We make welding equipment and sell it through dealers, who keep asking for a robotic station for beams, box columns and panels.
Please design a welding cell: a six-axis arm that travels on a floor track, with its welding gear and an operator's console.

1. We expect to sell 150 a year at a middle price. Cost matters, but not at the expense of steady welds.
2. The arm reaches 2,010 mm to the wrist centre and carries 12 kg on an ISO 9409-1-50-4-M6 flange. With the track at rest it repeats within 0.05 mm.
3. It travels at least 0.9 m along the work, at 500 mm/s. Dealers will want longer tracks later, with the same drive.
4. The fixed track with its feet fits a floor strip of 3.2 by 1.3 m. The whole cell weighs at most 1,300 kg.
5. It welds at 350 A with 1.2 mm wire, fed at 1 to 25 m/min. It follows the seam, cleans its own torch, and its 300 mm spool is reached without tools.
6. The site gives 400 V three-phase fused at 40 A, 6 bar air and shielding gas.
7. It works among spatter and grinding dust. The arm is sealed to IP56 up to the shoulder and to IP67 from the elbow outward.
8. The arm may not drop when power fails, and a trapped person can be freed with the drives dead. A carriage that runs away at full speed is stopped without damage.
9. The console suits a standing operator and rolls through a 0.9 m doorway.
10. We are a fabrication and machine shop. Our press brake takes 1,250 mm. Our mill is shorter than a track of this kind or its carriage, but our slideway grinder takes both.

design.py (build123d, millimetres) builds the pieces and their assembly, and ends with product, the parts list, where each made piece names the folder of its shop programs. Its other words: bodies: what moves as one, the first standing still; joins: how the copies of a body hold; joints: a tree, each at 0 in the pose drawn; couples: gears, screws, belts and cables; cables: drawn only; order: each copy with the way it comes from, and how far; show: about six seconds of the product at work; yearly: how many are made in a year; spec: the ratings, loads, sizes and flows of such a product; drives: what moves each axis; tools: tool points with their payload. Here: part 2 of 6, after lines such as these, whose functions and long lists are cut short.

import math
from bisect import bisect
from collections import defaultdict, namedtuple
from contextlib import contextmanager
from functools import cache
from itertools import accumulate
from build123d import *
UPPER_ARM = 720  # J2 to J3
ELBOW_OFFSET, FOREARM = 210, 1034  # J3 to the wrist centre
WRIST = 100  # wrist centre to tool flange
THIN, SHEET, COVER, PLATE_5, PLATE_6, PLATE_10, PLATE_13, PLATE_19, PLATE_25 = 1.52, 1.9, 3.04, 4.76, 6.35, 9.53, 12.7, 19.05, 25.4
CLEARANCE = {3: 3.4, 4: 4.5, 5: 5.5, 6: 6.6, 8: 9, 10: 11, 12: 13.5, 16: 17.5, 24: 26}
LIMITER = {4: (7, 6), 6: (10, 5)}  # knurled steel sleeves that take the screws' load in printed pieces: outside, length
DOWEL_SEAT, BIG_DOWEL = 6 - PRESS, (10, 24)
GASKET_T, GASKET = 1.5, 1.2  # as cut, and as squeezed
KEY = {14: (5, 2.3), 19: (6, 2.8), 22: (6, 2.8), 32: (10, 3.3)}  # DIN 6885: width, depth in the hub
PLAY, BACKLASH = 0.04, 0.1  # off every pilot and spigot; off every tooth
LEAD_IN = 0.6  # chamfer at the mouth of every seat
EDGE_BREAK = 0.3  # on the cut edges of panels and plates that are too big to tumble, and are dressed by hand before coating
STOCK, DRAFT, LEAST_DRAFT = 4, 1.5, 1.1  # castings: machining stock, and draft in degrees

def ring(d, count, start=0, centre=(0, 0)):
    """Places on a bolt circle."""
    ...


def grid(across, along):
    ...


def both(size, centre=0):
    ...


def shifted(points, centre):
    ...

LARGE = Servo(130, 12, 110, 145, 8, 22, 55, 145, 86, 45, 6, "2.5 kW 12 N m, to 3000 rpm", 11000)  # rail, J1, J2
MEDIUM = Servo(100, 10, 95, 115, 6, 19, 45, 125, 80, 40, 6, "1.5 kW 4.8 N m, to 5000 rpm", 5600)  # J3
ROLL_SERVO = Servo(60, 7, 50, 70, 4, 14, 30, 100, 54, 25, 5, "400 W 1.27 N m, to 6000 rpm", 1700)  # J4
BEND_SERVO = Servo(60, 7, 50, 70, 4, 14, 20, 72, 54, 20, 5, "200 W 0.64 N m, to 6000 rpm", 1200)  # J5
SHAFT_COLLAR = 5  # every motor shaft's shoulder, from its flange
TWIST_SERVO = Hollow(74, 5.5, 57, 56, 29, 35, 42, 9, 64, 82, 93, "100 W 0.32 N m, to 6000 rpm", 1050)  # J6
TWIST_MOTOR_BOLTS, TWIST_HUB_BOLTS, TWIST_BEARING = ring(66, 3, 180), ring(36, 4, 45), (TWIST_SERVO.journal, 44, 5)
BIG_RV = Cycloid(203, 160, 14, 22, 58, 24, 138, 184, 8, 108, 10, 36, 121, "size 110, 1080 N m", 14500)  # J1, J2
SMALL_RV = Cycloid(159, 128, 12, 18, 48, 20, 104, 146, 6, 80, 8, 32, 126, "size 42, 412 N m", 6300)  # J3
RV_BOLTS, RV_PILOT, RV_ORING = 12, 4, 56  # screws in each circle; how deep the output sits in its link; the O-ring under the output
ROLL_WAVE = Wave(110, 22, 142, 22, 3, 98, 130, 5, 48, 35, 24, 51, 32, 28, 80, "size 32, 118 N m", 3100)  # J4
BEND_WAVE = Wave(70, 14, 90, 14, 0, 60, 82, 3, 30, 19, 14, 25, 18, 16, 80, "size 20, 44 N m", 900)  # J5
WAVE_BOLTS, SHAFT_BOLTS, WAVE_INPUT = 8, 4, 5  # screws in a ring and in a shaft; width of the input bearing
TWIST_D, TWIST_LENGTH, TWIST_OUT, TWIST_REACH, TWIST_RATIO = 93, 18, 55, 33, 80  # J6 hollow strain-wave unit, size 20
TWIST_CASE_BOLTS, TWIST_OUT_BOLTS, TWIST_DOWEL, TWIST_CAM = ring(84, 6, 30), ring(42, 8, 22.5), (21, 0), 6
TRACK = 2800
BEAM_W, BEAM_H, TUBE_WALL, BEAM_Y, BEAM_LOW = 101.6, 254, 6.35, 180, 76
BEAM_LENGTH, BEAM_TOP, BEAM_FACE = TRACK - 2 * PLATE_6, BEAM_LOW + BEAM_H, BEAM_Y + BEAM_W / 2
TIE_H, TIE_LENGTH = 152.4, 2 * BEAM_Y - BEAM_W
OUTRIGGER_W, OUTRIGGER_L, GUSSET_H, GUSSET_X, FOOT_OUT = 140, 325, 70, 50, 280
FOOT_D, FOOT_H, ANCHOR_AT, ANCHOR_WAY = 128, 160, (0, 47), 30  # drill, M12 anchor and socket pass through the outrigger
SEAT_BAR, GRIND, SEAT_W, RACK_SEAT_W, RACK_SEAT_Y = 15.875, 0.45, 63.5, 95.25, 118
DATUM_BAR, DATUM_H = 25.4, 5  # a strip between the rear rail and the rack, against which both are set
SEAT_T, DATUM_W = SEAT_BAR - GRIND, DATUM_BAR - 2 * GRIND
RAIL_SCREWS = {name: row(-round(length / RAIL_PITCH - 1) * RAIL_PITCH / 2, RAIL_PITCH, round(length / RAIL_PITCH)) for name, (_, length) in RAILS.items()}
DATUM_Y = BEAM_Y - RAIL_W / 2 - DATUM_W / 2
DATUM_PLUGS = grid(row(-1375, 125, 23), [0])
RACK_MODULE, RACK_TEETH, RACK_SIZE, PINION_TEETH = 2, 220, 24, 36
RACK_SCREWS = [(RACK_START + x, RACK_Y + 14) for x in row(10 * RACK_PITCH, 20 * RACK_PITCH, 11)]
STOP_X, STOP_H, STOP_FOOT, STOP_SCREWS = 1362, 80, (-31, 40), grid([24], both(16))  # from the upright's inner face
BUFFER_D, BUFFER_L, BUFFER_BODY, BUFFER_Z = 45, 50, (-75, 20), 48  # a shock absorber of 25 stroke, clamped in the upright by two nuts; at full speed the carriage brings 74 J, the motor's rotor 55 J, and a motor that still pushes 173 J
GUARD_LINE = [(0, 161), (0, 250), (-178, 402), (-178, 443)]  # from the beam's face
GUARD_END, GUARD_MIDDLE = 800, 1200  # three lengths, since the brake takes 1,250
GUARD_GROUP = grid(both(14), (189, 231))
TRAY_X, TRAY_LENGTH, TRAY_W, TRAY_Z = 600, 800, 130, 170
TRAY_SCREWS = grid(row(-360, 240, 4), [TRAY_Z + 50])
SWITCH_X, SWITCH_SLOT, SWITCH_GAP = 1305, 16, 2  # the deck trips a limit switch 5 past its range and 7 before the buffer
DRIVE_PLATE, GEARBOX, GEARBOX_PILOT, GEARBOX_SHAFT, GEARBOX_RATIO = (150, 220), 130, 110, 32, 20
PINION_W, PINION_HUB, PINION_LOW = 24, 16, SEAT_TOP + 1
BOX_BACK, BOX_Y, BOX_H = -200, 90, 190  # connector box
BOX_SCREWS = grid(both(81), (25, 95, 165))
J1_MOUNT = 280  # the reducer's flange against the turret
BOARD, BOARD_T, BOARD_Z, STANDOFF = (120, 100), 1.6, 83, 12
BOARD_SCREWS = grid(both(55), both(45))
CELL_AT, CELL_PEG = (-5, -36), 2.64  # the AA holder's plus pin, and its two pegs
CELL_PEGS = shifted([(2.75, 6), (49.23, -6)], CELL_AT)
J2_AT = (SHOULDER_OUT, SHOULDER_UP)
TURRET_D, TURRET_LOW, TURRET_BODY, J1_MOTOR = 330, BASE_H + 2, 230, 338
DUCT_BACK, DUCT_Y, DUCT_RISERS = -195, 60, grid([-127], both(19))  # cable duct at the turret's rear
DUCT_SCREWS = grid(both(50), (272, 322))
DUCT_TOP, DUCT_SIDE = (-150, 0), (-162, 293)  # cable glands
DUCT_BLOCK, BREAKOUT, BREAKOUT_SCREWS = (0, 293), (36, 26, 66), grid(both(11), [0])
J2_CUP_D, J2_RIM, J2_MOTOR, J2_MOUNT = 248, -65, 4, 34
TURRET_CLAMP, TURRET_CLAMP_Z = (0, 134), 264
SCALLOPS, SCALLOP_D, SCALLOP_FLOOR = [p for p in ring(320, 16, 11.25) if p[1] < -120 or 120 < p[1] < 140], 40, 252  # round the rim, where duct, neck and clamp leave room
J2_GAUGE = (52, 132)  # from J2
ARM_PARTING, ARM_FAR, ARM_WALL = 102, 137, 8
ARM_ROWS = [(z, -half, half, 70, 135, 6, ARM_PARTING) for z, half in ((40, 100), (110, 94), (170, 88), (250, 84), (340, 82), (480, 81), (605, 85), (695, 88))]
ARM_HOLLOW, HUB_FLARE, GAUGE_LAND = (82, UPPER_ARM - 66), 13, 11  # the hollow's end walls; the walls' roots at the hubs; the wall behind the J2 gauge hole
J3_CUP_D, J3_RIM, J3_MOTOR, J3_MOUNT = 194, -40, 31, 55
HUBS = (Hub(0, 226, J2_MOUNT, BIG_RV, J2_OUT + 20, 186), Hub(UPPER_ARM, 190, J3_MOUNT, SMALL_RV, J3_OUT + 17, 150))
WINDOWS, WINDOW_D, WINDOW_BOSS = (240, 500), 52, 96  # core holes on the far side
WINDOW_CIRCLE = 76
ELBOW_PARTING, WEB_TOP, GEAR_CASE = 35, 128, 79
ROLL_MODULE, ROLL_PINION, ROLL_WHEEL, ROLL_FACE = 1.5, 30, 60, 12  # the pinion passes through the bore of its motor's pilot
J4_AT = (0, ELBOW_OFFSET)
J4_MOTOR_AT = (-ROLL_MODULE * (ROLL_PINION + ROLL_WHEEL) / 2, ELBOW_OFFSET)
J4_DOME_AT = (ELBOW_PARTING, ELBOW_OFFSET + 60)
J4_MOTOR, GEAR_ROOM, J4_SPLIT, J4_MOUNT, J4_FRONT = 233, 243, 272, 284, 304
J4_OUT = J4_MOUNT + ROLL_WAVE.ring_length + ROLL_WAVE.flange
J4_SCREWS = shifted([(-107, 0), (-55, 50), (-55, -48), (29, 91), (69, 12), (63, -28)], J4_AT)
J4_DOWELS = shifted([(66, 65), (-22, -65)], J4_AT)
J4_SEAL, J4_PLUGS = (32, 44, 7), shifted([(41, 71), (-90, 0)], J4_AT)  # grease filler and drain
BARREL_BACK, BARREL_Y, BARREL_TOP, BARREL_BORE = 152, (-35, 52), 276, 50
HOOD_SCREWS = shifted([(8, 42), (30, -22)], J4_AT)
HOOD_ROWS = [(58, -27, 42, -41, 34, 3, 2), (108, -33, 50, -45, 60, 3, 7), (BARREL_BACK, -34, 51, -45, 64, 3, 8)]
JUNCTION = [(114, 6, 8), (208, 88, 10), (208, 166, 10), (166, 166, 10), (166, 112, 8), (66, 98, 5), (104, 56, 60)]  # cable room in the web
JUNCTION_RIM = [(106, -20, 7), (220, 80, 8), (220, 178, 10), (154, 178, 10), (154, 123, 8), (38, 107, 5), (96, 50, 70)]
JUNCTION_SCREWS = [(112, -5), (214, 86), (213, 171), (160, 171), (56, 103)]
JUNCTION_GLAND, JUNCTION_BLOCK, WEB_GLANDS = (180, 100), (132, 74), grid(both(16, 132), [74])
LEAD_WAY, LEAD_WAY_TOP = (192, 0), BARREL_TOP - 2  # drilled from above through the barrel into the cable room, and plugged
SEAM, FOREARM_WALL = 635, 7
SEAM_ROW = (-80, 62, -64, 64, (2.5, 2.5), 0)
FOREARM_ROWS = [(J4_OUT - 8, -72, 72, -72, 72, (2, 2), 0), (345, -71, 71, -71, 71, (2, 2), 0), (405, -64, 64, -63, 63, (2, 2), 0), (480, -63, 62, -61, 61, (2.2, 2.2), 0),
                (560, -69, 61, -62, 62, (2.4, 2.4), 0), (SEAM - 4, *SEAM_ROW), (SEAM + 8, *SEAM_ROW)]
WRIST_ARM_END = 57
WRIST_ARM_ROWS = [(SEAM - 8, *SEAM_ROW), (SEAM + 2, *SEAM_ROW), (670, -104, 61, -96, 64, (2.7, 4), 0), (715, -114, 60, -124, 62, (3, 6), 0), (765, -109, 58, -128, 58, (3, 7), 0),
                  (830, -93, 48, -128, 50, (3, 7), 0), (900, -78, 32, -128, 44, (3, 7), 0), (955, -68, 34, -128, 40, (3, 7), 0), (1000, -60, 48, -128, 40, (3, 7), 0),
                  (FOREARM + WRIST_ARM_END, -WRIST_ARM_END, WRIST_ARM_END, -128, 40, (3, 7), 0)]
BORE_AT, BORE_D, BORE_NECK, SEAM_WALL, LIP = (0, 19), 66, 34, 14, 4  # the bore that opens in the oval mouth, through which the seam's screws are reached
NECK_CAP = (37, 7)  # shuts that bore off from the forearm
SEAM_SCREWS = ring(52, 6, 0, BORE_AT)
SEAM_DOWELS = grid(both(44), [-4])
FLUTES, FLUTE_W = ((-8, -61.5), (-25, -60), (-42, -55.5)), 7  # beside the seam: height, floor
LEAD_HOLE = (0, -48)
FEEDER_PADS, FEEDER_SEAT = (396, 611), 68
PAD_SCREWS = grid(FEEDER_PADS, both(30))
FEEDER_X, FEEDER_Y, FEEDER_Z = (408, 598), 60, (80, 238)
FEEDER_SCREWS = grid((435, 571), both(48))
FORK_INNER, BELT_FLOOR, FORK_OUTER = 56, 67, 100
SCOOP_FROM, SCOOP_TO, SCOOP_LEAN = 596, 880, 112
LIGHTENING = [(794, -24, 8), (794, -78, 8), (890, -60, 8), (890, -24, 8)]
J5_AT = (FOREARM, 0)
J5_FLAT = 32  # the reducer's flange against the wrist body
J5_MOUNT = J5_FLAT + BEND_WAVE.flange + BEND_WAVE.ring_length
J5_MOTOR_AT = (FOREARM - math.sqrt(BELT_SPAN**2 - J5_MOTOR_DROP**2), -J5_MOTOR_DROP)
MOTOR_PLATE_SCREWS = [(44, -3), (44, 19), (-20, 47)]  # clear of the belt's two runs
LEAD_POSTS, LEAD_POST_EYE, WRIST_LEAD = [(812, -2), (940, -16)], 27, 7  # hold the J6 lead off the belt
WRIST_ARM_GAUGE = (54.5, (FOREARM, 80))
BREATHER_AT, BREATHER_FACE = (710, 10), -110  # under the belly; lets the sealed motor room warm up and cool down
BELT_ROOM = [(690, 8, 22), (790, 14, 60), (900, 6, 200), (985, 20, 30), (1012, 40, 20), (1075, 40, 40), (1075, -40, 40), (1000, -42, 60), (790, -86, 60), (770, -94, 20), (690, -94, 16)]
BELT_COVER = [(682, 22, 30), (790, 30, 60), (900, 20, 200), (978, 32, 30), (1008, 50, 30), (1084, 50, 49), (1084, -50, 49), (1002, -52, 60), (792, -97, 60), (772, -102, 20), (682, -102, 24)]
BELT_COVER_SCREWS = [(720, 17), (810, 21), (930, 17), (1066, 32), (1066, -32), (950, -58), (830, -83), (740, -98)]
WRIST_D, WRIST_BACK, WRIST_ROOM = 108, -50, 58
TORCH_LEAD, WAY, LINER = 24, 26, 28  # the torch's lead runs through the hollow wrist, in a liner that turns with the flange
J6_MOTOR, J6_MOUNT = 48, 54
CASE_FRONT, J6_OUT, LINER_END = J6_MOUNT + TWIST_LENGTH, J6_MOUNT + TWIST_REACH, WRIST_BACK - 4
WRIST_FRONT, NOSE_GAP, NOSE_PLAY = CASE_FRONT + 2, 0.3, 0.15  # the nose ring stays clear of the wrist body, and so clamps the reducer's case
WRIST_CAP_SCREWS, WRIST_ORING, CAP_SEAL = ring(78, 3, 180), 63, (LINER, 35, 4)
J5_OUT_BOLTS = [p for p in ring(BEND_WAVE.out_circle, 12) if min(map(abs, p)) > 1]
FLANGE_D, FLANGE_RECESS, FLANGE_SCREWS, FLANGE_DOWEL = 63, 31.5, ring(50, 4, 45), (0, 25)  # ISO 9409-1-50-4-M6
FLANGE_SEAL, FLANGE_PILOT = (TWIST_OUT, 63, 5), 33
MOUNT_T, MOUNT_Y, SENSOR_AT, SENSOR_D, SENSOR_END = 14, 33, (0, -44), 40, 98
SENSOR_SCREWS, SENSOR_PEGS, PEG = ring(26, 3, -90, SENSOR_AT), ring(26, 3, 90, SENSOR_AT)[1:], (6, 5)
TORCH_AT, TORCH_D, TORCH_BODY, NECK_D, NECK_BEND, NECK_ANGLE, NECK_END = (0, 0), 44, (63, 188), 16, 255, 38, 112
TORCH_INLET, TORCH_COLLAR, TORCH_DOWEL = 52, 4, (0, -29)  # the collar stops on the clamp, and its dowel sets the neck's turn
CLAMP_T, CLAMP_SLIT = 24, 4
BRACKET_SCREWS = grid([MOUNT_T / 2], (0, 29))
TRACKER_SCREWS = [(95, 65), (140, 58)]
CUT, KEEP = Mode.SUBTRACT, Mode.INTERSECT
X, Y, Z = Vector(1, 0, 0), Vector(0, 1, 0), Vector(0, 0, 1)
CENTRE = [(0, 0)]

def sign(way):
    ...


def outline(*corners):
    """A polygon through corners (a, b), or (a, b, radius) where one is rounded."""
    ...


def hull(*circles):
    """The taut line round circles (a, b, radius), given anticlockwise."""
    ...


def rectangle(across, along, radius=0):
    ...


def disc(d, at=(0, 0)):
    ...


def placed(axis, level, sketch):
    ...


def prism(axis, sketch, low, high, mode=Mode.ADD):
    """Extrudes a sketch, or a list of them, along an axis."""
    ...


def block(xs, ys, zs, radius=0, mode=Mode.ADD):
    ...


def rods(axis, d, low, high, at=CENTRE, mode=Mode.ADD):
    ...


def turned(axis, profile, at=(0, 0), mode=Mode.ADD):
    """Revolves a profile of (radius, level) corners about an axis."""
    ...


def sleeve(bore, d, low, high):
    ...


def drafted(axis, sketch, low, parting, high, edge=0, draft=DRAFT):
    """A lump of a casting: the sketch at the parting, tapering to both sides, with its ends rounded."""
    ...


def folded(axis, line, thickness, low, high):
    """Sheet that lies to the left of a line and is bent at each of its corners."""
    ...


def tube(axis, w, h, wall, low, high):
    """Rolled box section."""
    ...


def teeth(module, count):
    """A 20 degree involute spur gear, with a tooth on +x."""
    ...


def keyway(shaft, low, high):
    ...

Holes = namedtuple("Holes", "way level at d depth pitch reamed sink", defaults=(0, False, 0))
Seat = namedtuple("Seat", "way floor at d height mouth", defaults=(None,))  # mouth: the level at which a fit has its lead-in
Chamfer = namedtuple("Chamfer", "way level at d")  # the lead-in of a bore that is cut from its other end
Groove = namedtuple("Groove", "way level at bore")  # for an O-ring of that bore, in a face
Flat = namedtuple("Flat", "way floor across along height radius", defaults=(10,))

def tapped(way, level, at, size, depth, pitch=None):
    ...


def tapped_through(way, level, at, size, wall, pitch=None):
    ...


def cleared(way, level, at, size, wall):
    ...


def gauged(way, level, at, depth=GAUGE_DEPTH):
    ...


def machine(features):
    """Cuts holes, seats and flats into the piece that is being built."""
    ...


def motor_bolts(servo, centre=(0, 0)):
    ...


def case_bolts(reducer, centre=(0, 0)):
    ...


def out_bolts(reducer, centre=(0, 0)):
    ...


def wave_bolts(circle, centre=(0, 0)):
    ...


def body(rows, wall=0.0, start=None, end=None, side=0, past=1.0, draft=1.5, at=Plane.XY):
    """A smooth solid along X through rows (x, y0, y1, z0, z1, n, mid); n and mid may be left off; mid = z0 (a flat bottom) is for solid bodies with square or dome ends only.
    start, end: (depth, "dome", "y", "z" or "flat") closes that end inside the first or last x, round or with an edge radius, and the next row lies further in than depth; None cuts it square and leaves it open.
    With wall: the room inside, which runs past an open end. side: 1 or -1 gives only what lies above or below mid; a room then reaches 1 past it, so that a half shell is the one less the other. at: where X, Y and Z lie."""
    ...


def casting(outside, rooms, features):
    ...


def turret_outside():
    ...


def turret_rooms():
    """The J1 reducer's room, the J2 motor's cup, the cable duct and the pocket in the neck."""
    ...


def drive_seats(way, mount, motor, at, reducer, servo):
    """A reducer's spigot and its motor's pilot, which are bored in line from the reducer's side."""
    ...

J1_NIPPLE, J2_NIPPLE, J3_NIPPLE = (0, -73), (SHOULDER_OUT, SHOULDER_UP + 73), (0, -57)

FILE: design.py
TURRET_CUTS = [
    Seat("-Z", TURRET_LOW, CENTRE, TURRET_D + 4, 26),
    Seat("-Z", J1_MOUNT, CENTRE, BIG_RV.d + 6, J1_MOUNT - TURRET_LOW),
    *drive_seats("-Z", J1_MOUNT, J1_MOTOR, CENTRE, BIG_RV, LARGE),
    tapped("-Z", J1_MOUNT, case_bolts(BIG_RV), 8, 16),
    tapped_through("-Z", TURRET_LOW, DUCT_RISERS, 25, 18, 1.5),
    Flat("+Z", J1_MOTOR, both(76), both(76), STOCK + 3),
    Chamfer("+Z", J1_MOTOR, CENTRE, LARGE.pilot),
    tapped("+Z", J1_MOTOR, motor_bolts(LARGE), 8, 16),
    Seat("+Z", SCALLOP_FLOOR, SCALLOPS, SCALLOP_D, 8),
    Seat("+Z", 325, [J1_NIPPLE], 12, 8),
    tapped("+Z", 325, [J1_NIPPLE], 6, 8),
    Holes("+Z", 325, [J1_NIPPLE], 5, 32),
    Seat("+Z", 336, [DUCT_TOP], 32, 6),
    tapped_through("+Z", 336, [DUCT_TOP], 20, 10, 1.5),
    Flat("+Z", TURRET_CLAMP_Z, both(30), (TURRET_CLAMP[1] - 14, TURRET_CLAMP[1] + 38), STOCK + 4),
    tapped("+Z", TURRET_CLAMP_Z, [TURRET_CLAMP], 6, 12),
    Seat("-Y", 2 - DUCT_Y, [DUCT_SIDE], 32, 4),
    tapped_through("-Y", 2 - DUCT_Y, [DUCT_SIDE], 20, 16, 1.5),
    Seat("+Y", DUCT_Y - 2, [DUCT_SIDE], 38, 4),
    tapped_through("+Y", DUCT_Y - 2, [DUCT_SIDE], 25, 16, 1.5),
    Seat("-Y", J2_MOTOR, [J2_AT], 184, STOCK + 1),
    Chamfer("-Y", J2_MOTOR, [J2_AT], LARGE.pilot),
    tapped_through("-Y", J2_MOTOR, motor_bolts(LARGE, J2_AT), 8, 15),
    tapped_through("-Y", J2_MOTOR, [J2_NIPPLE], 6, 15),
    Seat("+Y", J2_MOUNT, [J2_AT], 242, STOCK + 1),
    *drive_seats("+Y", J2_MOUNT, J2_MOTOR, [J2_AT], BIG_RV, LARGE),
    tapped("+Y", J2_MOUNT, case_bolts(BIG_RV, J2_AT), 8, 16),
    gauged("+Y", TURRET_D / 2, (0, TURRET_LOW + 6)),
    gauged("+Y", 26, *shifted([J2_GAUGE], J2_AT), 39),
    Flat("-X", DUCT_BACK, both(DUCT_Y + 12), (234, 352), STOCK + 5),
    tapped("-X", DUCT_BACK, DUCT_SCREWS, 4, 9),
]


def make_turret():
    return casting(turret_outside(), turret_rooms(), TURRET_CUTS)


UPRIGHT = Plane((0, 0, 0), x_dir=Z, z_dir=Y)


def draft_profile(d, low, parting, high, edge=5):
    """A drum that is drawn along its axis."""
    lean = math.tan(math.radians(DRAFT))
    return [(0, low), (d / 2 - (parting - low) * lean, low, edge), (d / 2, parting), (d / 2 - (high - parting) * lean, high, edge), (0, high)]


@cache
def upper_arm_outside():
    with BuildPart() as part:
        add(body(ARM_ROWS, at=UPRIGHT))
        for hub in HUBS:
            turned("Y", draft_profile(hub.d + 2, hub.mount + 3 - STOCK, ARM_PARTING, ARM_FAR + STOCK, 3), (0, hub.z))
        for z in WINDOWS:
            turned("Y", [(0, 120), (WINDOW_BOSS / 2 + 2, 120), (WINDOW_BOSS / 2, ARM_FAR + STOCK), (0, ARM_FAR + STOCK)], (0, z))
    return part.part


@cache
def upper_arm_rooms():
    """The hollow, which follows both hubs into the corners beside them, with its two core holes."""
    rooms, (near_face, far_face) = [], ARM_ROWS[0][3:5]
    with BuildPart() as hollow:
        add(body([(ARM_HOLLOW[0], *ARM_ROWS[1][1:]), *ARM_ROWS[2:6], (ARM_HOLLOW[1], *ARM_ROWS[6][1:])], ARM_WALL, start=(18, "flat"), end=(18, "flat"), at=UPRIGHT))
        for hub in HUBS:
            r = hub.d / 2
            turned("Y", [(0, near_face), (r + HUB_FLARE, near_face), (r, near_face + HUB_FLARE, 8), (r, far_face - HUB_FLARE, 8), (r + HUB_FLARE, far_face), (0, far_face)], (0, hub.z), CUT)
        prism("Y", hull((0, 0, 30), (*J2_GAUGE, 9)), near_face, near_face + GAUGE_LAND, CUT)
        for z in WINDOWS:
            turned("Y", [(0, 110), (WINDOW_D / 2 - 1, 110), (WINDOW_D / 2, ARM_FAR + 10), (0, ARM_FAR + 10)], (0, z))
    for hub in HUBS:
        rv, near, out = hub.reducer, hub.mount - 6, hub.mount + hub.reducer.length
        with BuildPart() as reducer_room:
            turned("Y", [(0, near), (rv.d / 2, near), (rv.d / 2 - 1, hub.mount + rv.flange + 7, 4), (rv.spigot / 2 - 1, hub.mount + rv.flange + 7),
                         (rv.spigot / 2 - 2, out - RV_PILOT - STOCK, 4), (25, out - RV_PILOT - STOCK), (24, out + 5, 3), (0, out + 5)], (0, hub.z))
        with BuildPart() as pocket:
            turned("Y", [(0, hub.heads + 3), (hub.pocket / 2 - 1, hub.heads + 3, 6), (hub.pocket / 2, ARM_FAR + 10), (0, ARM_FAR + 10)], (0, hub.z))
        rooms += [reducer_room.part, pocket.part]
    return hollow.part, *rooms


def hub_screws(hub):
    return ring((hub.d + hub.pocket) / 2, 6)


def hub_cuts(hub):
    rv, at, out = hub.reducer, [(0, hub.z)], hub.mount + hub.reducer.length
    return [
        Seat("+Y", ARM_FAR, at, hub.d + 8, STOCK + 3),
        Seat("+Y", hub.heads, at, rv.out_circle + 24, 4),
        tapped("+Y", ARM_FAR, shifted(hub_screws(hub), at[0]), 4, 10),
        Seat("-Y", hub.mount + 3, at, hub.d + 6, STOCK + 1),
        Seat("-Y", hub.mount + rv.flange + 11, at, rv.d + 5, rv.flange + 8),
        Seat("-Y", out - RV_PILOT, at, rv.spigot + 4, rv.length - RV_PILOT - rv.flange - 11),
        Seat("-Y", out, at, rv.out, RV_PILOT, out - RV_PILOT),
        Groove("-Y", out, at, RV_ORING),
        cleared("-Y", out, out_bolts(rv, at[0]), rv.out_bolt, hub.heads - out),
    ]


WINDOW_SCREWS = ring(WINDOW_CIRCLE, 4)
# Holes that hold the casting on the mill's plate: round each hub's screws for the far side, in its middle for the near side, where they then take the drain plugs
FAR_FIXTURE = [Holes("+Y", hub.heads + 3, ring(hub.reducer.out + 13, 2, 0, (0, hub.z)), 6.6, 32) for hub in HUBS]
NEAR_FIXTURE = [tapped_through("+Y", hub.heads + 3, ring(24, 2, 0, (0, hub.z)), 8, 19, 1) for hub in HUBS]
UPPER_ARM_CUTS = [
    *hub_cuts(HUBS[0]),
    *hub_cuts(HUBS[1]),
    *[Seat("+Y", ARM_FAR, [(0, z)], WINDOW_BOSS + 8, STOCK + 1) for z in WINDOWS],
    *[tapped_through("+Y", ARM_FAR, shifted(WINDOW_SCREWS, (0, z)), 6, 12) for z in WINDOWS],
    gauged("-Y", ARM_ROWS[1][3], J2_GAUGE),
    gauged("-X", -HUBS[1].d / 2 - 1, (ARM_PARTING, UPPER_ARM)),
]


def make_upper_arm():
    return casting(upper_arm_outside(), upper_arm_rooms(), FAR_FIXTURE + NEAR_FIXTURE + UPPER_ARM_CUTS)


def gear_case(less=0):
    """The J4 gear case, round the axis, the dome and the motor."""
    return hull((*J4_AT, GEAR_CASE - less), (*J4_DOME_AT, 42 - less), (*J4_MOTOR_AT, 48 - min(less, 15)))


@cache
def elbow_outside():
    far = J3_MOUNT - 4
    with BuildPart() as case:
        prism("X", gear_case(), J4_MOTOR - 20, J4_SPLIT + 20)
        add(drafted("Y", rectangle((J4_MOTOR - STOCK - 2, J4_SPLIT + STOCK + 1), (100, 340)), -125, ELBOW_PARTING, 90, draft=LEAST_DRAFT), mode=KEEP)
    with BuildPart() as part:
        add(drafted("Y", hull((0, 0, J3_CUP_D / 2 + 2), (J4_SPLIT - 7, WEB_TOP - 10, 12), (150, WEB_TOP - 10, 12)), J3_RIM, ELBOW_PARTING, far, 4))
        add(drafted("Y", outline((BARREL_BACK - STOCK - 2, 95), (J4_SPLIT - 20, 105), (J4_SPLIT + 4, 124, 4), (J4_SPLIT + 4, BARREL_TOP, 12), (BARREL_BACK - STOCK - 2, BARREL_TOP + 2, 12)), BARREL_Y[0], ELBOW_PARTING, BARREL_Y[1], 3))
        add(case.part)
        add(drafted("Y", outline((-88, 20), (-20, 86), (-112, 92, 7)), 0, ELBOW_PARTING, far - 2, 3))  # lifting lug
        turned("Y", [(0, 40), (92, 40), (91, J3_MOUNT + STOCK), (0, J3_MOUNT + STOCK)])
        prism("Y", outline(*JUNCTION_RIM), 40, J3_MOUNT + STOCK)
    return part.part


@cache
def elbow_rooms():
    """The J3 motor's cup, the cable room in the web and the J4 gear room."""
    with BuildPart() as cup:
        turned("Y", [(0, J3_RIM - 8), (87, J3_RIM - 8), (84, J3_MOTOR - STOCK, 6), (MEDIUM.pilot / 2 - STOCK, J3_MOTOR - STOCK), (MEDIUM.pilot / 2 - STOCK - 1, J3_MOUNT + 12), (0, J3_MOUNT + 12)])
    with BuildPart() as gears:
        prism("X", gear_case(20), GEAR_ROOM, J4_SPLIT + 16)
        fillet(gears.faces().sort_by(Axis.X)[0].edges(), 3)
        turned("X", [(0, BARREL_BACK - 16), (BARREL_BORE / 2, BARREL_BACK - 16), (BARREL_BORE / 2, J4_MOTOR - 6, 6), (14, J4_MOTOR - 6), (14, GEAR_ROOM + 2), (0, GEAR_ROOM + 2)], J4_AT)
    return cup.part, drafted("Y", outline(*JUNCTION), J3_RIM + 9, J3_MOUNT + 12, J3_MOUNT + 12, 3), gears.part


J4_MOTOR_BOLTS = motor_bolts(ROLL_SERVO, J4_MOTOR_AT)
ELBOW_FIXTURE = [Holes("+Y", J3_MOUNT - 2, [(-92, 72), (245, 113), (174, 260)], 8, J3_MOUNT - J3_RIM - 1)]  # for the mill's plate, then for the transport stay and the slings
ELBOW_CUTS = [
    Flat("+Y", J3_MOUNT, (-104, J4_MOTOR - 9), (-104, 188), STOCK + 1),
    *drive_seats("+Y", J3_MOUNT, J3_MOTOR, CENTRE, SMALL_RV, MEDIUM),
    tapped("+Y", J3_MOUNT, case_bolts(SMALL_RV), 6, 14),
    tapped("+Y", J3_MOUNT, JUNCTION_SCREWS, 4, 10),
    Seat("-Y", J3_MOTOR, CENTRE, 146, STOCK + 1),
    Chamfer("-Y", J3_MOTOR, CENTRE, MEDIUM.pilot),
    tapped_through("-Y", J3_MOTOR, [*motor_bolts(MEDIUM), J3_NIPPLE], 6, 11),
    Seat("-Y", J3_RIM + 2, WEB_GLANDS, 30, 4),
    tapped_through("-Y", J3_RIM + 2, WEB_GLANDS, 20, 8, 1.5),
    Flat("+X", J4_SPLIT, (-128, 92), (85, 325), STOCK + 9),
    Seat("+X", J4_MOTOR - STOCK - 5, [J4_MOTOR_AT], ROLL_SERVO.pilot, GEAR_ROOM - J4_MOTOR + STOCK + 5, GEAR_ROOM),
    Seat("+X", GEAR_ROOM - J4_SEAL[2] - 1, [J4_AT], J4_SEAL[1], J4_SEAL[2] + 1, GEAR_ROOM),
    Seat("+X", J4_MOTOR - 7, [J4_AT], J4_SEAL[0] + 4, 14),
    cleared("+X", J4_SPLIT, J4_SCREWS, 6, J4_SPLIT - J4_MOTOR + STOCK + 4),
    Holes("+X", J4_SPLIT, J4_DOWELS, 6, 10, reamed=True, sink=7),
    Flat("-X", J4_MOTOR, (-128, BARREL_Y[0] - 1), both(40, ELBOW_OFFSET), STOCK + 5),
    Seat("-X", J4_MOTOR, J4_SCREWS, 13, STOCK + 5),
    tapped_through("-X", J4_MOTOR, J4_MOTOR_BOLTS[1:3], 4, GEAR_ROOM - J4_MOTOR),
    tapped_through("+X", GEAR_ROOM, J4_MOTOR_BOLTS[::3], 4, GEAR_ROOM - J4_MOTOR),  # beside the barrel, so tapped from the gear room
    Flat("-X", BARREL_BACK, (BARREL_Y[0] - 12, BARREL_Y[1] + 18), (ELBOW_OFFSET - 50, BARREL_TOP + 14), STOCK + 3),
    tapped("-X", BARREL_BACK, HOOD_SCREWS, 4, 12),
    gauged("-X", -J3_CUP_D / 2 - 2, (ELBOW_PARTING + 5, 0)),
    Seat("+Z", LEAD_WAY_TOP, [LEAD_WAY], 26, 5),
    Holes("+Z", LEAD_WAY_TOP, [LEAD_WAY], 18.5, 114),
    tapped("+Z", LEAD_WAY_TOP, [LEAD_WAY], 20, 12, 1.5),
]


def make_elbow_housing():
    return casting(elbow_outside(), elbow_rooms(), ELBOW_FIXTURE + ELBOW_CUTS)


def end_stock(low, high):
    """Trims a forearm casting to the stock on its end faces, which has the draft."""
    add(drafted("Y", rectangle((low - STOCK - 2, high + STOCK + 2), both(160)), -90, 0, 140), mode=KEEP)


@cache
def forearm_outside():
    with BuildPart() as part:
        add(body(FOREARM_ROWS, at=Plane.XZ))
        end_stock(J4_OUT, SEAM)
        for x in FEEDER_PADS:
            add(drafted("Y", rectangle(both(11, x), (30, FEEDER_SEAT + STOCK + 1), 3), -40, 0, 40))
    return part.part


@cache
def forearm_rooms():
    """Hollow from end to end, for the wrist's leads.."""
    with BuildPart() as hollow:
        add(body([(344, *FOREARM_ROWS[1][1:]), *FOREARM_ROWS[2:5], (SEAM - 9, *SEAM_ROW)], FOREARM_WALL, start=(22, "flat"), end=(15, "flat"), at=Plane.XZ))
        rods("X", ROLL_WAVE.ring - 2 * STOCK - 10, J4_OUT - 12, 370)
        rods("X", BORE_NECK, SEAM - 30, SEAM + 12, [BORE_AT])
    return (hollow.part,)


def flutes(x):
    return [Flat("-Y", floor, both(14, x), both(FLUTE_W / 2, z), 9, 3.3) for z, floor in FLUTES]


FOREARM_CUTS = [
    Seat("-X", J4_OUT, CENTRE, ROLL_WAVE.d + 10, STOCK + 5),
    Seat("-X", J4_OUT + ROLL_WAVE.boss + 1, CENTRE, ROLL_WAVE.ring, ROLL_WAVE.boss + 1, J4_OUT),
    tapped("-X", J4_OUT, wave_bolts(ROLL_WAVE.out_circle), 5, 11),
    Seat("+X", SEAM, [(0, -9)], 170, STOCK + 3),
    tapped_through("+X", SEAM, SEAM_SCREWS, 6, 16),
    Holes("+X", SEAM, SEAM_DOWELS, DOWEL_SEAT, 9, reamed=True, sink=7),
    Holes("+X", SEAM, [LEAD_HOLE], 22, 22),
    *[Flat("+Z", FEEDER_SEAT, both(21, x), both(52), STOCK + 2) for x in FEEDER_PADS],
    tapped("+Z", FEEDER_SEAT, PAD_SCREWS, 6, 11),
    *flutes(SEAM - 24),
    gauged("+Y", FOREARM_ROWS[0][2], (J4_OUT + 9, 0)),
]


def make_forearm():
    return casting(forearm_outside(), forearm_rooms(), FOREARM_CUTS)


@cache
def wrist_arm_outside():
    with BuildPart() as part:
        add(body(WRIST_ARM_ROWS, end=(WRIST_ARM_END, "z"), at=Plane.XZ))
        end_stock(SEAM, FOREARM + 100)
        block((SEAM, FOREARM + 100), (FORK_OUTER + STOCK, 150), both(150), mode=CUT)
    return part.part


def wrist_scoop(deeper=0):
    """The slanted face that runs from the belly out to the one-sided fork."""
    inner = FORK_INNER - STOCK + deeper
    ramp = placed("Z", 80, outline((SCOOP_FROM, deeper - 80), (SCOOP_TO, inner, 200), (1200, inner), (1200, deeper - 80)))
    return Solid.extrude(ramp, Vector(SCOOP_LEAN, 0, -210))


@cache
def wrist_arm_rooms():
    """The scoop in which the wrist swings, with the bore."""
    with BuildPart() as mouth:
        rods("X", BORE_D + 2, SEAM, 885, [BORE_AT])
        add(wrist_scoop(LIP), mode=KEEP)
    with BuildPart() as lip:  # leaves the oval mouth a blunt edge
        extrude(mouth.faces().filter_by(GeomType.PLANE).sort_by(SortBy.AREA)[-1], amount=-2 * LIP)
    with BuildPart() as bore:
        turned("X", [(0, SEAM - 12), (BORE_NECK / 2, SEAM - 12), (BORE_NECK / 2, SEAM + SEAM_WALL), (BORE_D / 2, SEAM + SEAM_WALL), (BORE_D / 2, 885, BORE_D / 2 - 4), (0, 885)], BORE_AT)
    x, z = J5_MOTOR_AT
    with BuildPart() as drive_room:
        add(drafted("Y", outline(*BELT_ROOM), BELT_FLOOR + 3, FORK_OUTER + 10, FORK_OUTER + 10, 3))
        add(drafted("Y", rectangle((x - 44, x + 36), both(34.5, z), 9), -12, BELT_FLOOR + 8, BELT_FLOOR + 8, 3))
        turned("Y", [(0, -28), (29, -28, 3), (29.5, 0), (0, 0)], J5_MOTOR_AT)
        prism("X", rectangle((-38, 48), (-69, -23), 16), SEAM + SEAM_WALL, x - 20)
        add(drafted("Y", outline(*LIGHTENING), -20, BELT_FLOOR + 8, BELT_FLOOR + 8) - wrist_scoop(9))
    return wrist_scoop(), lip.part, bore.part, drive_room.part


WRIST_ARM_CUTS = [
    Flat("+Y", FORK_OUTER, (SEAM + 15, FOREARM + 70), (-125, 72), STOCK + 1),
    Seat("+Y", BELT_FLOOR, [J5_AT], BEND_WAVE.ring_circle + 12, 4),
    Flat("+Y", BELT_FLOOR, (J5_MOTOR_AT[0] - 36, J5_MOTOR_AT[0] + 53), (J5_MOTOR_AT[1] - 33, J5_MOTOR_AT[1] + 56), 5, 7),
    tapped("+Y", BELT_FLOOR, shifted(MOTOR_PLATE_SCREWS, J5_MOTOR_AT), 4, 10),
    Seat("+Y", BELT_FLOOR, LEAD_POSTS, 12, 4),
    tapped("+Y", BELT_FLOOR, LEAD_POSTS, 4, 7),
    tapped("+Y", FORK_OUTER, BELT_COVER_SCREWS, 3, 8),
    Flat("-Y", FORK_INNER, (FOREARM - 82, FOREARM + 70), both(82), STOCK + 8),
    Seat("-Y", J5_MOUNT, [J5_AT], BEND_WAVE.ring, J5_MOUNT - FORK_INNER, FORK_INNER),
    Seat("-Y", BELT_FLOOR + 1, [J5_AT], 48, BELT_FLOOR + 1 - J5_MOUNT),
    cleared("-Y", J5_MOUNT, wave_bolts(BEND_WAVE.ring_circle, J5_AT), 3, BELT_FLOOR - J5_MOUNT),
    Seat("-X", SEAM, [(0, -9)], 176, STOCK + 5),
    Seat("-X", SEAM + NECK_CAP[1] + 0.5, [BORE_AT], NECK_CAP[0], NECK_CAP[1] + 0.5, SEAM),
    cleared("-X", SEAM, SEAM_SCREWS, 6, SEAM_WALL),
    Holes("-X", SEAM, SEAM_DOWELS, 6, 9, reamed=True, sink=7),
    Holes("-X", SEAM, [LEAD_HOLE], 22, SEAM_WALL + 1),
    *flutes(SEAM + 22),
    Seat("-Z", BREATHER_FACE, [BREATHER_AT], 26, 6),
    tapped_through("-Z", BREATHER_FACE, [BREATHER_AT], 20, 22, 1.5),
    gauged("+Z", *WRIST_ARM_GAUGE),
]


def make_wrist_arm():
    return casting(wrist_arm_outside(), wrist_arm_rooms(), WRIST_ARM_CUTS)


# ================================================================ turned, hobbed and milled pieces of the drives and the wrist
def lathe_piece(axis, profile, features=()):
    with BuildPart() as part:
        turned(axis, profile)
        machine(features)
    return part.part


def bevelled(profile, *at, size=LEAD_IN):
    """A profile with the corners of the given numbers broken."""
    out = []
    for k, corner in enumerate(profile):
        here, neighbours = Vector(*corner), (profile[k - 1], profile[(k + 1) % len(profile)])
        out += [tuple(here + (Vector(*p) - here).normalized() * size)[:2] for p in neighbours] if k in at else [corner]
    return out


WRIST_PROFILE = bevelled([(WRIST_ROOM / 2, WRIST_BACK), (WRIST_D / 2, WRIST_BACK), (WRIST_D / 2, WRIST_FRONT - 14), (WRIST_D / 2 - 2, WRIST_FRONT - 12), (WRIST_D / 2 - 2, WRIST_FRONT),
                          (TWIST_D / 2, WRIST_FRONT), (TWIST_D / 2, J6_MOUNT), (TWIST_SERVO.flange / 2 + 0.5, J6_MOUNT), (TWIST_SERVO.flange / 2 + 0.5, J6_MOTOR), (TWIST_SERVO.pilot / 2, J6_MOTOR),
                          (TWIST_SERVO.pilot / 2, J6_MOTOR - 26), (WRIST_ROOM / 2, J6_MOTOR - 26)], 0, 1, 4, 5, 9)
WRIST_CUTS = [
    Seat("+Y", J5_FLAT, CENTRE, BEND_WAVE.d, WRIST_D / 2 - J5_FLAT + 1, WRIST_D / 2 + 0.2),
    tapped("+Y", J5_FLAT, J5_OUT_BOLTS, 3, 7),
    Holes("+Y", J5_FLAT, CENTRE, BEND_WAVE.way, 8),
    tapped("+X", J6_MOUNT, TWIST_CASE_BOLTS, 4, 10.5),
    tapped("+X", J6_MOTOR, TWIST_MOTOR_BOLTS, 3, 9),
    Groove("-X", WRIST_BACK, CENTRE, WRIST_ORING),
    tapped("-X", WRIST_BACK, WRIST_CAP_SCREWS, 4, 10),
    gauged("+Z", WRIST_D / 2, (0, 0)),
    gauged("-Z", -WRIST_D / 2, (30, 0)),
]


def make_wrist_body():
    return lathe_piece("X", WRIST_PROFILE, WRIST_CUTS)


CAP_BACK, CAP_SPIGOT = WRIST_BACK - 12, WRIST_BACK + 3
CAP_SEAT = CAP_SPIGOT - CAP_SEAL[2] - 1

WRIST_CAP_PROFILE = bevelled([(WAY / 2 + 6.5, CAP_BACK), (46, CAP_BACK), (50, CAP_BACK + 2.5), (WRIST_D / 2, WRIST_BACK - 6), (WRIST_D / 2, WRIST_BACK), ((WRIST_ROOM - PLAY) / 2, WRIST_BACK),
                              ((WRIST_ROOM - PLAY) / 2, CAP_SPIGOT), (CAP_SEAL[1] / 2, CAP_SPIGOT), (CAP_SEAL[1] / 2, CAP_SEAT), (LINER / 2 + 0.5, CAP_SEAT), (LINER / 2 + 0.5, LINER_END - 1),
                              (WAY / 2, LINER_END - 1), (WAY / 2, LINER_END - 2), (WAY / 2 + 2, CAP_BACK + 2.5)], 4, 6, 7)  # its throat is flared for the torch's lead
WRIST_CAP_CUTS = [Seat("-X", CAP_BACK + 4.5, WRIST_CAP_SCREWS, 8, 4.5), cleared("-X", CAP_BACK + 4.5, WRIST_CAP_SCREWS, 4, 7.5)]


def make_wrist_cap():
    return lathe_piece("X", WRIST_CAP_PROFILE, WRIST_CAP_CUTS)


NOSE = J6_OUT - 2
NOSE_PROFILE = bevelled([(TWIST_OUT / 2 + 2, CASE_FRONT), ((TWIST_D - NOSE_PLAY) / 2, CASE_FRONT), ((TWIST_D - NOSE_PLAY) / 2, WRIST_FRONT + NOSE_GAP), (50, WRIST_FRONT + NOSE_GAP), (50, NOSE - 3), (47, NOSE),
                         (FLANGE_SEAL[1] / 2, NOSE), (FLANGE_SEAL[1] / 2, NOSE - FLANGE_SEAL[2] - 1), (TWIST_OUT / 2 + 2, NOSE - FLANGE_SEAL[2] - 1)], 1, 3, 6, size=0.4)
NOSE_CUTS = [Seat("+X", NOSE - 5, TWIST_CASE_BOLTS, 8, 5), cleared("+X", NOSE - 5, TWIST_CASE_BOLTS, 4, NOSE - 5 - CASE_FRONT)]


def make_nose_ring():
    return lathe_piece("X", NOSE_PROFILE, NOSE_CUTS)


FLANGE_FLOOR, FLANGE_HEADS = WRIST - 7, WRIST - 4.5
FLANGE_PROFILE = bevelled([(WAY / 2, J6_OUT - 2), ((FLANGE_PILOT - PLAY) / 2, J6_OUT - 2), ((FLANGE_PILOT - PLAY) / 2, J6_OUT), (FLANGE_D / 2, J6_OUT), (FLANGE_D / 2, WRIST), (FLANGE_RECESS / 2, WRIST),
                           (FLANGE_RECESS / 2, FLANGE_FLOOR), (WAY / 2, FLANGE_FLOOR)], 0, 1, 3, 4, 5, 7)
FLANGE_CUTS = [
    tapped_through("+X", WRIST, FLANGE_SCREWS, 6, WRIST - J6_OUT),
    Holes("+X", WRIST, [FLANGE_DOWEL], 6, 7, reamed=True, sink=7),
    Holes("+X", WRIST, [TWIST_DOWEL], DOWEL_SEAT, WRIST - J6_OUT + 1, reamed=True, sink=7),
    Seat("+X", FLANGE_HEADS, TWIST_OUT_BOLTS, 7.5, WRIST - FLANGE_HEADS),
    cleared("+X", FLANGE_HEADS, TWIST_OUT_BOLTS, 4, FLANGE_HEADS - J6_OUT),
    gauged("-Z", -FLANGE_D / 2, ((J6_OUT + WRIST) / 2, 0), 5),
]


def make_tool_flange():
    return lathe_piece("X", FLANGE_PROFILE, FLANGE_CUTS)


# Gears. Each has its teeth from z = 0 up, and the pinions have a hub above them.
Gear = namedtuple("Gear", "module teeth face hub hub_d bore")
RAIL_GEAR = Gear(RACK_MODULE, PINION_TEETH, PINION_W, PINION_HUB, 52, GEARBOX_SHAFT)
ROLL_GEAR = Gear(ROLL_MODULE, ROLL_PINION, ROLL_FACE + 2, ROLL_SERVO.reach - SHAFT_COLLAR - ROLL_FACE - 1.5, 28, ROLL_SERVO.shaft)
WHEEL_GEAR = Gear(ROLL_MODULE, ROLL_WHEEL, ROLL_FACE, 0, 0, ROLL_WAVE.bore)
WHEEL_RECESS = 3


def tip(gear):
    return gear.module * (gear.teeth + 2) / 2


def shaft_bolts(wave):
    return ring((wave.shaft + wave.bore) / 2, SHAFT_BOLTS, 45)


def pinion_profile(gear):
    top = gear.face + gear.hub
    return bevelled([(gear.bore / 2, 0), (tip(gear), 0), (tip(gear), gear.face), (gear.hub_d / 2, gear.face), (gear.hub_d / 2, top), (gear.bore / 2, top)], 0, 4, 5, size=0.5)


WHEEL_PROFILE = bevelled([(ROLL_WAVE.bore / 2, 0), (tip(WHEEL_GEAR), 0), (tip(WHEEL_GEAR), ROLL_FACE), (ROLL_WAVE.shaft / 2, ROLL_FACE), (ROLL_WAVE.shaft / 2, ROLL_FACE - WHEEL_RECESS),
                          (ROLL_WAVE.bore / 2, ROLL_FACE - WHEEL_RECESS)], 3, size=0.5)
WHEEL_CUTS = [cleared("-Z", 0, shaft_bolts(ROLL_WAVE), 3, ROLL_FACE - WHEEL_RECESS)]


def gear_piece(gear, profile, features=()):
    with BuildPart() as part:
        turned("Z", profile)
        prism("Z", teeth(gear.module, gear.teeth), -1, gear.face + gear.hub + 1, KEEP)
        if gear.bore in KEY:
            keyway(gear.bore, -1, gear.face + gear.hub + 1)
        machine(features)
    return part.part


def make_rail_pinion():
    return gear_piece(RAIL_GEAR, pinion_profile(RAIL_GEAR))


def make_roll_pinion():
    return gear_piece(ROLL_GEAR, pinion_profile(ROLL_GEAR))


def make_roll_wheel():
    return gear_piece(WHEEL_GEAR, WHEEL_PROFILE, WHEEL_CUTS)


def plate(axis, sketch, low, high, features=(), openings=()):
    """A flat piece: its outline, its openings, and what is machined in it."""
    with BuildPart() as part:
        prism(axis, sketch, low, high)
        if openings:
            prism(axis, list(openings), low, high, CUT)
        machine(features)
    return part.part


def dressed(blank, thickness, size=EDGE_BREAK):
    """A cut piece with the edges of its outline and its openings broken on both faces. Round holes stay square."""
    with BuildPart() as part:
        add(blank)
        normals = defaultdict(list)
        for face in part.faces():
            for edge in face.edges():
                normals[edge].append(face.normal_at(edge @ 0.5))
        chamfer([edge for edge, (a, *b) in normals.items() if b and abs(a.dot(b[0])) < 0.1 and not edge.is_closed and abs(edge.length - thickness) > 0.01], size)
    return part.part


GEAR_COVER_BORE, GEAR_COVER_EDGE = 62, 6
GEAR_COVER_CUTS = [
    Seat("+X", J4_MOUNT, [J4_AT], ROLL_WAVE.ring, J4_FRONT - J4_MOUNT, J4_FRONT),
    Seat("+X", J4_SPLIT - 1, [J4_AT], GEAR_COVER_BORE, J4_MOUNT - J4_SPLIT + 1),
    cleared("+X", J4_MOUNT, wave_bolts(ROLL_WAVE.ring_circle, J4_AT), 5, J4_MOUNT - J4_SPLIT),
    tapped("-X", J4_SPLIT, J4_SCREWS, 6, 14),
    Holes("-X", J4_SPLIT, J4_DOWELS, DOWEL_SEAT, 10, reamed=True, sink=7),
    Holes("+X", J4_FRONT, J4_PLUGS, 7, J4_FRONT - J4_SPLIT + 0.5),
    tapped("+X", J4_FRONT, J4_PLUGS, 8, 11, 1),
    gauged("+Y", GEAR_CASE, (J4_MOUNT + 8, ELBOW_OFFSET)),
]


def make_gear_cover():
    """Closes the J4 gear room and carries the J4 reducer."""
    with BuildPart() as part:
        prism("X", gear_case(), J4_SPLIT, J4_FRONT)
        fillet(part.faces().sort_by(Axis.X)[-1].edges(), GEAR_COVER_EDGE)
        machine(GEAR_COVER_CUTS)
    return part.part


def make_cable_hood():
    """Closes the barrel, through which the wrist's leads are threaded into the J4 reducer."""
    ends, wall = dict(start=(26, "dome"), at=Plane((0, 0, ELBOW_OFFSET))), 3
    with BuildPart() as part:
        add(body(HOOD_ROWS, **ends))
        add(body(HOOD_ROWS, wall, **ends), mode=CUT)
        with BuildPart(mode=Mode.PRIVATE) as bosses:
            rods("X", 15, 40, BARREL_BACK, HOOD_SCREWS)
            add(body(HOOD_ROWS, wall / 2, **ends), mode=KEEP)
        add(bosses.part)
        rods("X", 9, 40, BARREL_BACK - 6, HOOD_SCREWS, CUT)
        rods("X", LIMITER[4][0], 40, BARREL_BACK, HOOD_SCREWS, CUT)
    return part.part


def mount_outline():
    return outline((-MOUNT_Y, -20, 30), (-18, -67, 16), (18, -67, 16), (MOUNT_Y, -20, 30), (MOUNT_Y, 38, 3), (-MOUNT_Y, 38, 20))


def peg_holes(way, level):
    return Holes(way, level, SENSOR_PEGS, PEG[0], PEG[1] + 1, reamed=True, sink=7)


MOUNT_SPIGOT, MOUNT_GRIP, SENSOR_SINK = 5, 5.9, 6.5  # the screws' heads lie sunk, on washers that spread their load
MOUNT_CUTS = [
    Seat("-X", MOUNT_T + 0.5, CENTRE, WAY, MOUNT_T + 0.5 + MOUNT_SPIGOT),
    Seat("+X", MOUNT_GRIP, FLANGE_SCREWS, 13, MOUNT_T - MOUNT_GRIP),
    cleared("+X", MOUNT_GRIP, FLANGE_SCREWS, 6, MOUNT_GRIP),
    peg_holes("+X", MOUNT_T),
    Seat("-X", SENSOR_SINK, SENSOR_SCREWS, 11, SENSOR_SINK),
    cleared("-X", SENSOR_SINK, SENSOR_SCREWS, 5, MOUNT_T - SENSOR_SINK),
    Holes("-X", 0, [FLANGE_DOWEL], DOWEL_SEAT, 6, reamed=True, sink=7),
    tapped("+Y", MOUNT_Y, BRACKET_SCREWS, 5, 12.5),
]


def make_torch_mount():
    """The insulating flange: no metal leads from the torch's side to the arm's."""
    with BuildPart() as part:
        prism("X", mount_outline(), 0, MOUNT_T)
        turned("X", bevelled(sleeve(0, FLANGE_RECESS - PLAY, -MOUNT_SPIGOT, 0), 1))
        machine(MOUNT_CUTS)
    return part.part


def clamp_outline():
    y, z = TORCH_AT
    return outline((-21, -66, 16), (21, -66, 16), (31, z - 10, 40), (31, z + 31, 26), (-22, z + 31, 14), (-32, z + 13, 7), (-47, z + 13, 2), (-47, z - 13, 2), (-30, z - 13, 7))


CLAMP_END, CLAMP_MIDDLE = SENSOR_END + CLAMP_T, SENSOR_END + CLAMP_T / 2
CLAMP_SCREWS = grid(both(CLAMP_T / 4, CLAMP_MIDDLE), [-40])
CLAMP_CUTS = [
    Seat("+X", SENSOR_END - 1, [TORCH_AT], TORCH_D, CLAMP_T + 1, CLAMP_END),
    *[Flat(way, CLAMP_MIDDLE - 0.2 * sign(way), (-51, -18), both(CLAMP_SLIT / 2, TORCH_AT[1]), CLAMP_T / 2 + 1, 1.6) for way in ("+X", "-X")],
    cleared("+X", CLAMP_END, SENSOR_SCREWS, 5, CLAMP_T),
    Holes("+X", CLAMP_END, [TORCH_DOWEL], DOWEL_SEAT, 12 - TORCH_COLLAR, reamed=True, sink=7),
    peg_holes("-X", SENSOR_END),
    cleared("+Z", TORCH_AT[1] + 13, CLAMP_SCREWS, 5, 12),
    tapped_through("+Z", TORCH_AT[1] - CLAMP_SLIT / 2, CLAMP_SCREWS, 5, 11),
]


def make_torch_clamp():
    """A slit collar on the collision sensor."""
    return plate("X", clamp_outline(), SENSOR_END, CLAMP_END, CLAMP_CUTS)


def discs(d, places):
    return [disc(d, p) for p in places]


def slot(at, length, d):
    return hull((at[0] - length / 2, at[1], d / 2), (at[0] + length / 2, at[1], d / 2))


def make_tracker_bracket():
    line = outline((0, -8, 3), (15, -8, 3), (18, 22, 6), (134, 22, 6), (136, -30, 8), (166, -40, 10), (186, -18, 10), (168, 60, 10), (108, 96, 10), (62, 64, 6), (46, 72, 6), (38, 114, 5), (2, 96, 5), (6, 60, 10), (0, 44, 10))
    return plate("Y", line, MOUNT_Y, MOUNT_Y + PLATE_5, openings=[*discs(CLEARANCE[5], BRACKET_SCREWS + TRACKER_SCREWS), *discs(14, [(23, 92), (160, 29)])])


def make_feeder_plate():
    line = rectangle((FEEDER_PADS[0] - 11, FEEDER_PADS[1] + 11), both(FEEDER_Y), 8)
    return plate("Z", line, FEEDER_SEAT, FEEDER_SEAT + PLATE_5, openings=[*discs(CLEARANCE[6], PAD_SCREWS + FEEDER_SCREWS), rectangle((450, 556), both(32), 12)])


MOTOR_PLATE_CUTS = [tapped_through("+Y", PLATE_5, motor_bolts(BEND_SERVO), 4, PLATE_5)]


def make_motor_plate():
    """Its slots set the J5 belt's tension.."""
    line = outline((-32, -31, 4), (36, -31, 4), (51.5, -16, 4), (51.5, 34, 6), (-6, 54, 10), (-32, 54, 6))
    return plate("Y", line, 0, PLATE_5, MOTOR_PLATE_CUTS, [disc(BEND_SERVO.pilot + 0.4), *[slot(p, 3, CLEARANCE[4]) for p in MOTOR_PLATE_SCREWS]])


# Covers and their gaskets lie across z, with the coordinates of the face that they close. Those over leads are left bare under their screws' heads, which earth them to the casting.
Lid = namedtuple("Lid", "line screws size rim")
LIDS = {
    "box": Lid(lambda: rectangle(both(BOX_Y), (12, BOX_H - 6), 8), BOX_SCREWS, 5, lambda: rectangle(both(BOX_Y - 18), (28, BOX_H - 20), 10)),
    "duct": Lid(lambda: rectangle(both(DUCT_Y - 3), (252, 334), 6), DUCT_SCREWS, 4, lambda: rectangle(both(42), (260, 326), 8)),
    "junction": Lid(lambda: outline(*JUNCTION_RIM), JUNCTION_SCREWS, 4, lambda: outline(*JUNCTION)),
    "belt": Lid(lambda: outline(*BELT_COVER), BELT_COVER_SCREWS, 3, lambda: outline(*BELT_ROOM)),
    "hood": Lid(lambda: rectangle(HOOD_ROWS[-1][1:3], [ELBOW_OFFSET + z for z in HOOD_ROWS[-1][3:5]], 30), HOOD_SCREWS, 4, lambda: disc(BARREL_BORE + 2, J4_AT)),
}


def cover(lid, *openings):
    return plate("Z", lid.line(), 0, COVER, openings=[*discs(CLEARANCE[lid.size], lid.screws), *openings])


def gasket(lid):
    return plate("Z", lid.line(), *both(GASKET_T / 2, GASKET / 2), openings=[*discs(CLEARANCE[lid.size], lid.screws), lid.rim()])


def make_box_cover():
    return cover(LIDS["box"], *discs(CLEARANCE[3], shifted(BOARD_SCREWS, (0, BOARD_Z))))


def make_duct_cover():
    return cover(LIDS["duct"], *discs(CLEARANCE[4], shifted(BREAKOUT_SCREWS, DUCT_BLOCK)))


def make_junction_cover():
    return cover(LIDS["junction"], disc(25.4, JUNCTION_GLAND), *discs(CLEARANCE[4], shifted(BREAKOUT_SCREWS, JUNCTION_BLOCK)))


def belt_cover_blank():
    return cover(LIDS["belt"])


def make_belt_cover():
    return dressed(belt_cover_blank(), COVER)


def make_box_gasket():
    return gasket(LIDS["box"])


def make_duct_gasket():
    return gasket(LIDS["duct"])


def make_junction_gasket():
    return gasket(LIDS["junction"])


def make_belt_gasket():
    return gasket(LIDS["belt"])


def make_hood_gasket():
    return gasket(LIDS["hood"])


# The upper arm's covers only keep dust from screw heads and an empty hollow, and have no gaskets.
def make_shoulder_cover():
    return cover(Lid(lambda: disc(HUBS[0].d - 5), hub_screws(HUBS[0]), 4, None))


def make_elbow_cover():
    return cover(Lid(lambda: disc(HUBS[1].d - 5), hub_screws(HUBS[1]), 4, None))


def make_window_cover():
    return cover(Lid(lambda: disc(WINDOW_BOSS - 2), WINDOW_SCREWS, 6, None))


def make_brake_board():
    """Clamps the six brakes' coils so that they let go fast, and keeps the encoders' turn counts alive.."""
    return plate("Z", rectangle(both(BOARD[0] / 2), both(BOARD[1] / 2)), 0, BOARD_T, openings=discs(3.2, BOARD_SCREWS) + discs(CELL_PEG, CELL_PEGS))


# ================================================================ track
def sawn_box(axis, w, h, wall, low, high, features=()):
    with BuildPart() as part:
        tube(axis, w, h, wall, low, high)
        machine(features)
    return part.part


BEAM_MID = BEAM_LOW + BEAM_H / 2
GUARD_PLACES = {"end": both(TRACK / 2 - GUARD_END / 2), "middle": [0]}
GUARD_SCREWS = {"end": [p for x in both(300) for p in shifted(GUARD_GROUP, (x, 0))], "middle": [p for x in both(108) for p in shifted(GUARD_GROUP, (x, 0))]}
ALL_GUARD_SCREWS = [p for kind, places in GUARD_PLACES.items() for x in places for p in shifted(GUARD_SCREWS[kind], (x, 0))]
FRONT_BEAM_CUTS = [tapped_through("-Y", -BEAM_W / 2, shifted(ALL_GUARD_SCREWS, (0, -BEAM_MID)), 6, TUBE_WALL)]
REAR_BEAM_CUTS = [tapped_through("+Y", BEAM_W / 2, shifted(TRAY_SCREWS, (TRAY_X, -BEAM_MID)), 6, TUBE_WALL)]
TIE_CUTS = [Holes("-Z", -TIE_H / 2, CENTRE, 8, TUBE_WALL + 0.5)]  # vent
RAIL_SEAT_CUTS = [tapped_through("+Z", SEAT_T, grid(RAIL_SCREWS["Front rail"], [0]), 8, SEAT_T),
                  tapped_through("+Z", SEAT_T, [(end * (STOP_X - x), y) for end in (-1, 1) for x, y in STOP_SCREWS], 12, SEAT_T)]
RACK_SEAT_MID = RACK_SEAT_Y + RACK_SEAT_W / 2
RACK_SEAT_CUTS = [tapped_through("+Z", SEAT_T, grid(RAIL_SCREWS["Rear rail"], [BEAM_Y - RACK_SEAT_MID]), 8, SEAT_T),
                  tapped_through("+Z", SEAT_T, shifted(RACK_SCREWS, (0, -RACK_SEAT_MID)), 6, SEAT_T)]
STOP_CUTS = [Holes("+X", 0, [(0, BUFFER_Z)], BUFFER_D + 0.5, PLATE_25 + 0.5)]
STOP_FOOT_CUTS = [cleared("+Z", PLATE_19, STOP_SCREWS, 12, PLATE_19)]


def make_front_beam():
    return sawn_box("X", BEAM_W, BEAM_H, TUBE_WALL, *both(BEAM_LENGTH / 2), FRONT_BEAM_CUTS)


def make_rear_beam():
    return sawn_box("X", BEAM_W, BEAM_H, TUBE_WALL, *both(BEAM_LENGTH / 2), REAR_BEAM_CUTS)


def make_cross_tie():
    return sawn_box("Y", BEAM_W, TIE_H, TUBE_WALL, *both(TIE_LENGTH / 2), TIE_CUTS)


def end_plate_blank():
    return plate("X", rectangle(both(BEAM_FACE), (BEAM_LOW, BEAM_TOP), 2 * TUBE_WALL), 0, PLATE_6)


def make_end_plate():
    return dressed(end_plate_blank(), PLATE_6)


def make_rail_seat():
    return plate("Z", rectangle(both(BEAM_LENGTH / 2), both(SEAT_W / 2)), 0, SEAT_T, RAIL_SEAT_CUTS)


def make_rack_seat():
    with BuildPart() as part:
        block(both(BEAM_LENGTH / 2), both(RACK_SEAT_W / 2), (0, SEAT_T))
        block(both(BEAM_LENGTH / 2), both(DATUM_W / 2, DATUM_Y - RACK_SEAT_MID), (SEAT_T, SEAT_BAR))  # stays unground under the datum strip
        machine(RACK_SEAT_CUTS)
    return part.part


DATUM_CUTS = [Holes("+Z", DATUM_H, DATUM_PLUGS, 10, DATUM_H + 0.5)]


def make_datum_strip():
    """Plug-welded through its holes, so that both edges stay clean for grinding."""
    return plate("Z", rectangle(both(BEAM_LENGTH / 2), both(DATUM_W / 2)), 0, DATUM_H, DATUM_CUTS)


def make_end_stop():
    return plate("Z", rectangle((-PLATE_25, 0), both(SEAT_W / 2)), 0, STOP_H, STOP_CUTS)


def make_stop_foot():
    return plate("Z", rectangle(STOP_FOOT, both(SEAT_W / 2)), 0, PLATE_19, STOP_FOOT_CUTS)


OUTRIGGER_Z = BEAM_LOW + 2 * TUBE_WALL


def outrigger_blank():
    return plate("Z", rectangle(both(OUTRIGGER_W / 2), (-OUTRIGGER_L, 0)), 0, PLATE_13, openings=[disc(CLEARANCE[24], (0, -FOOT_OUT)), *discs(ANCHOR_WAY, shifted([ANCHOR_AT], (0, -FOOT_OUT)))])


def make_outrigger():
    return dressed(outrigger_blank(), PLATE_13)


def gusset_blank():
    return plate("X", outline((0, 0), (0, GUSSET_H - PLATE_13), (-30, GUSSET_H - PLATE_13), (12 - OUTRIGGER_L, 10), (12 - OUTRIGGER_L, 0)), *both(PLATE_10 / 2))


def make_gusset():
    return dressed(gusset_blank(), PLATE_10)


def make_switch_plate():
    """Its slot sets where the switch trips.."""
    return plate("Z", outline((-22, -22, 10), (TRACK / 2 - SWITCH_X, -30), (TRACK / 2 - SWITCH_X, 30), (-22, 22, 10)), 0, PLATE_6, openings=[slot((0, 0), SWITCH_SLOT, 12.5)])


def guard(length, screws):
    with BuildPart() as part:
        folded("X", GUARD_LINE, SHEET, *both(length / 2))
        rods("Y", CLEARANCE[6], -5, 5, screws, CUT)
    return part.part


def end_guard_blank():
    return guard(GUARD_END, GUARD_SCREWS["end"])


def make_end_guard():
    return dressed(end_guard_blank(), SHEET)


def middle_guard_blank():
    return guard(GUARD_MIDDLE, GUARD_SCREWS["middle"])


def make_middle_guard():
    return dressed(middle_guard_blank(), SHEET)
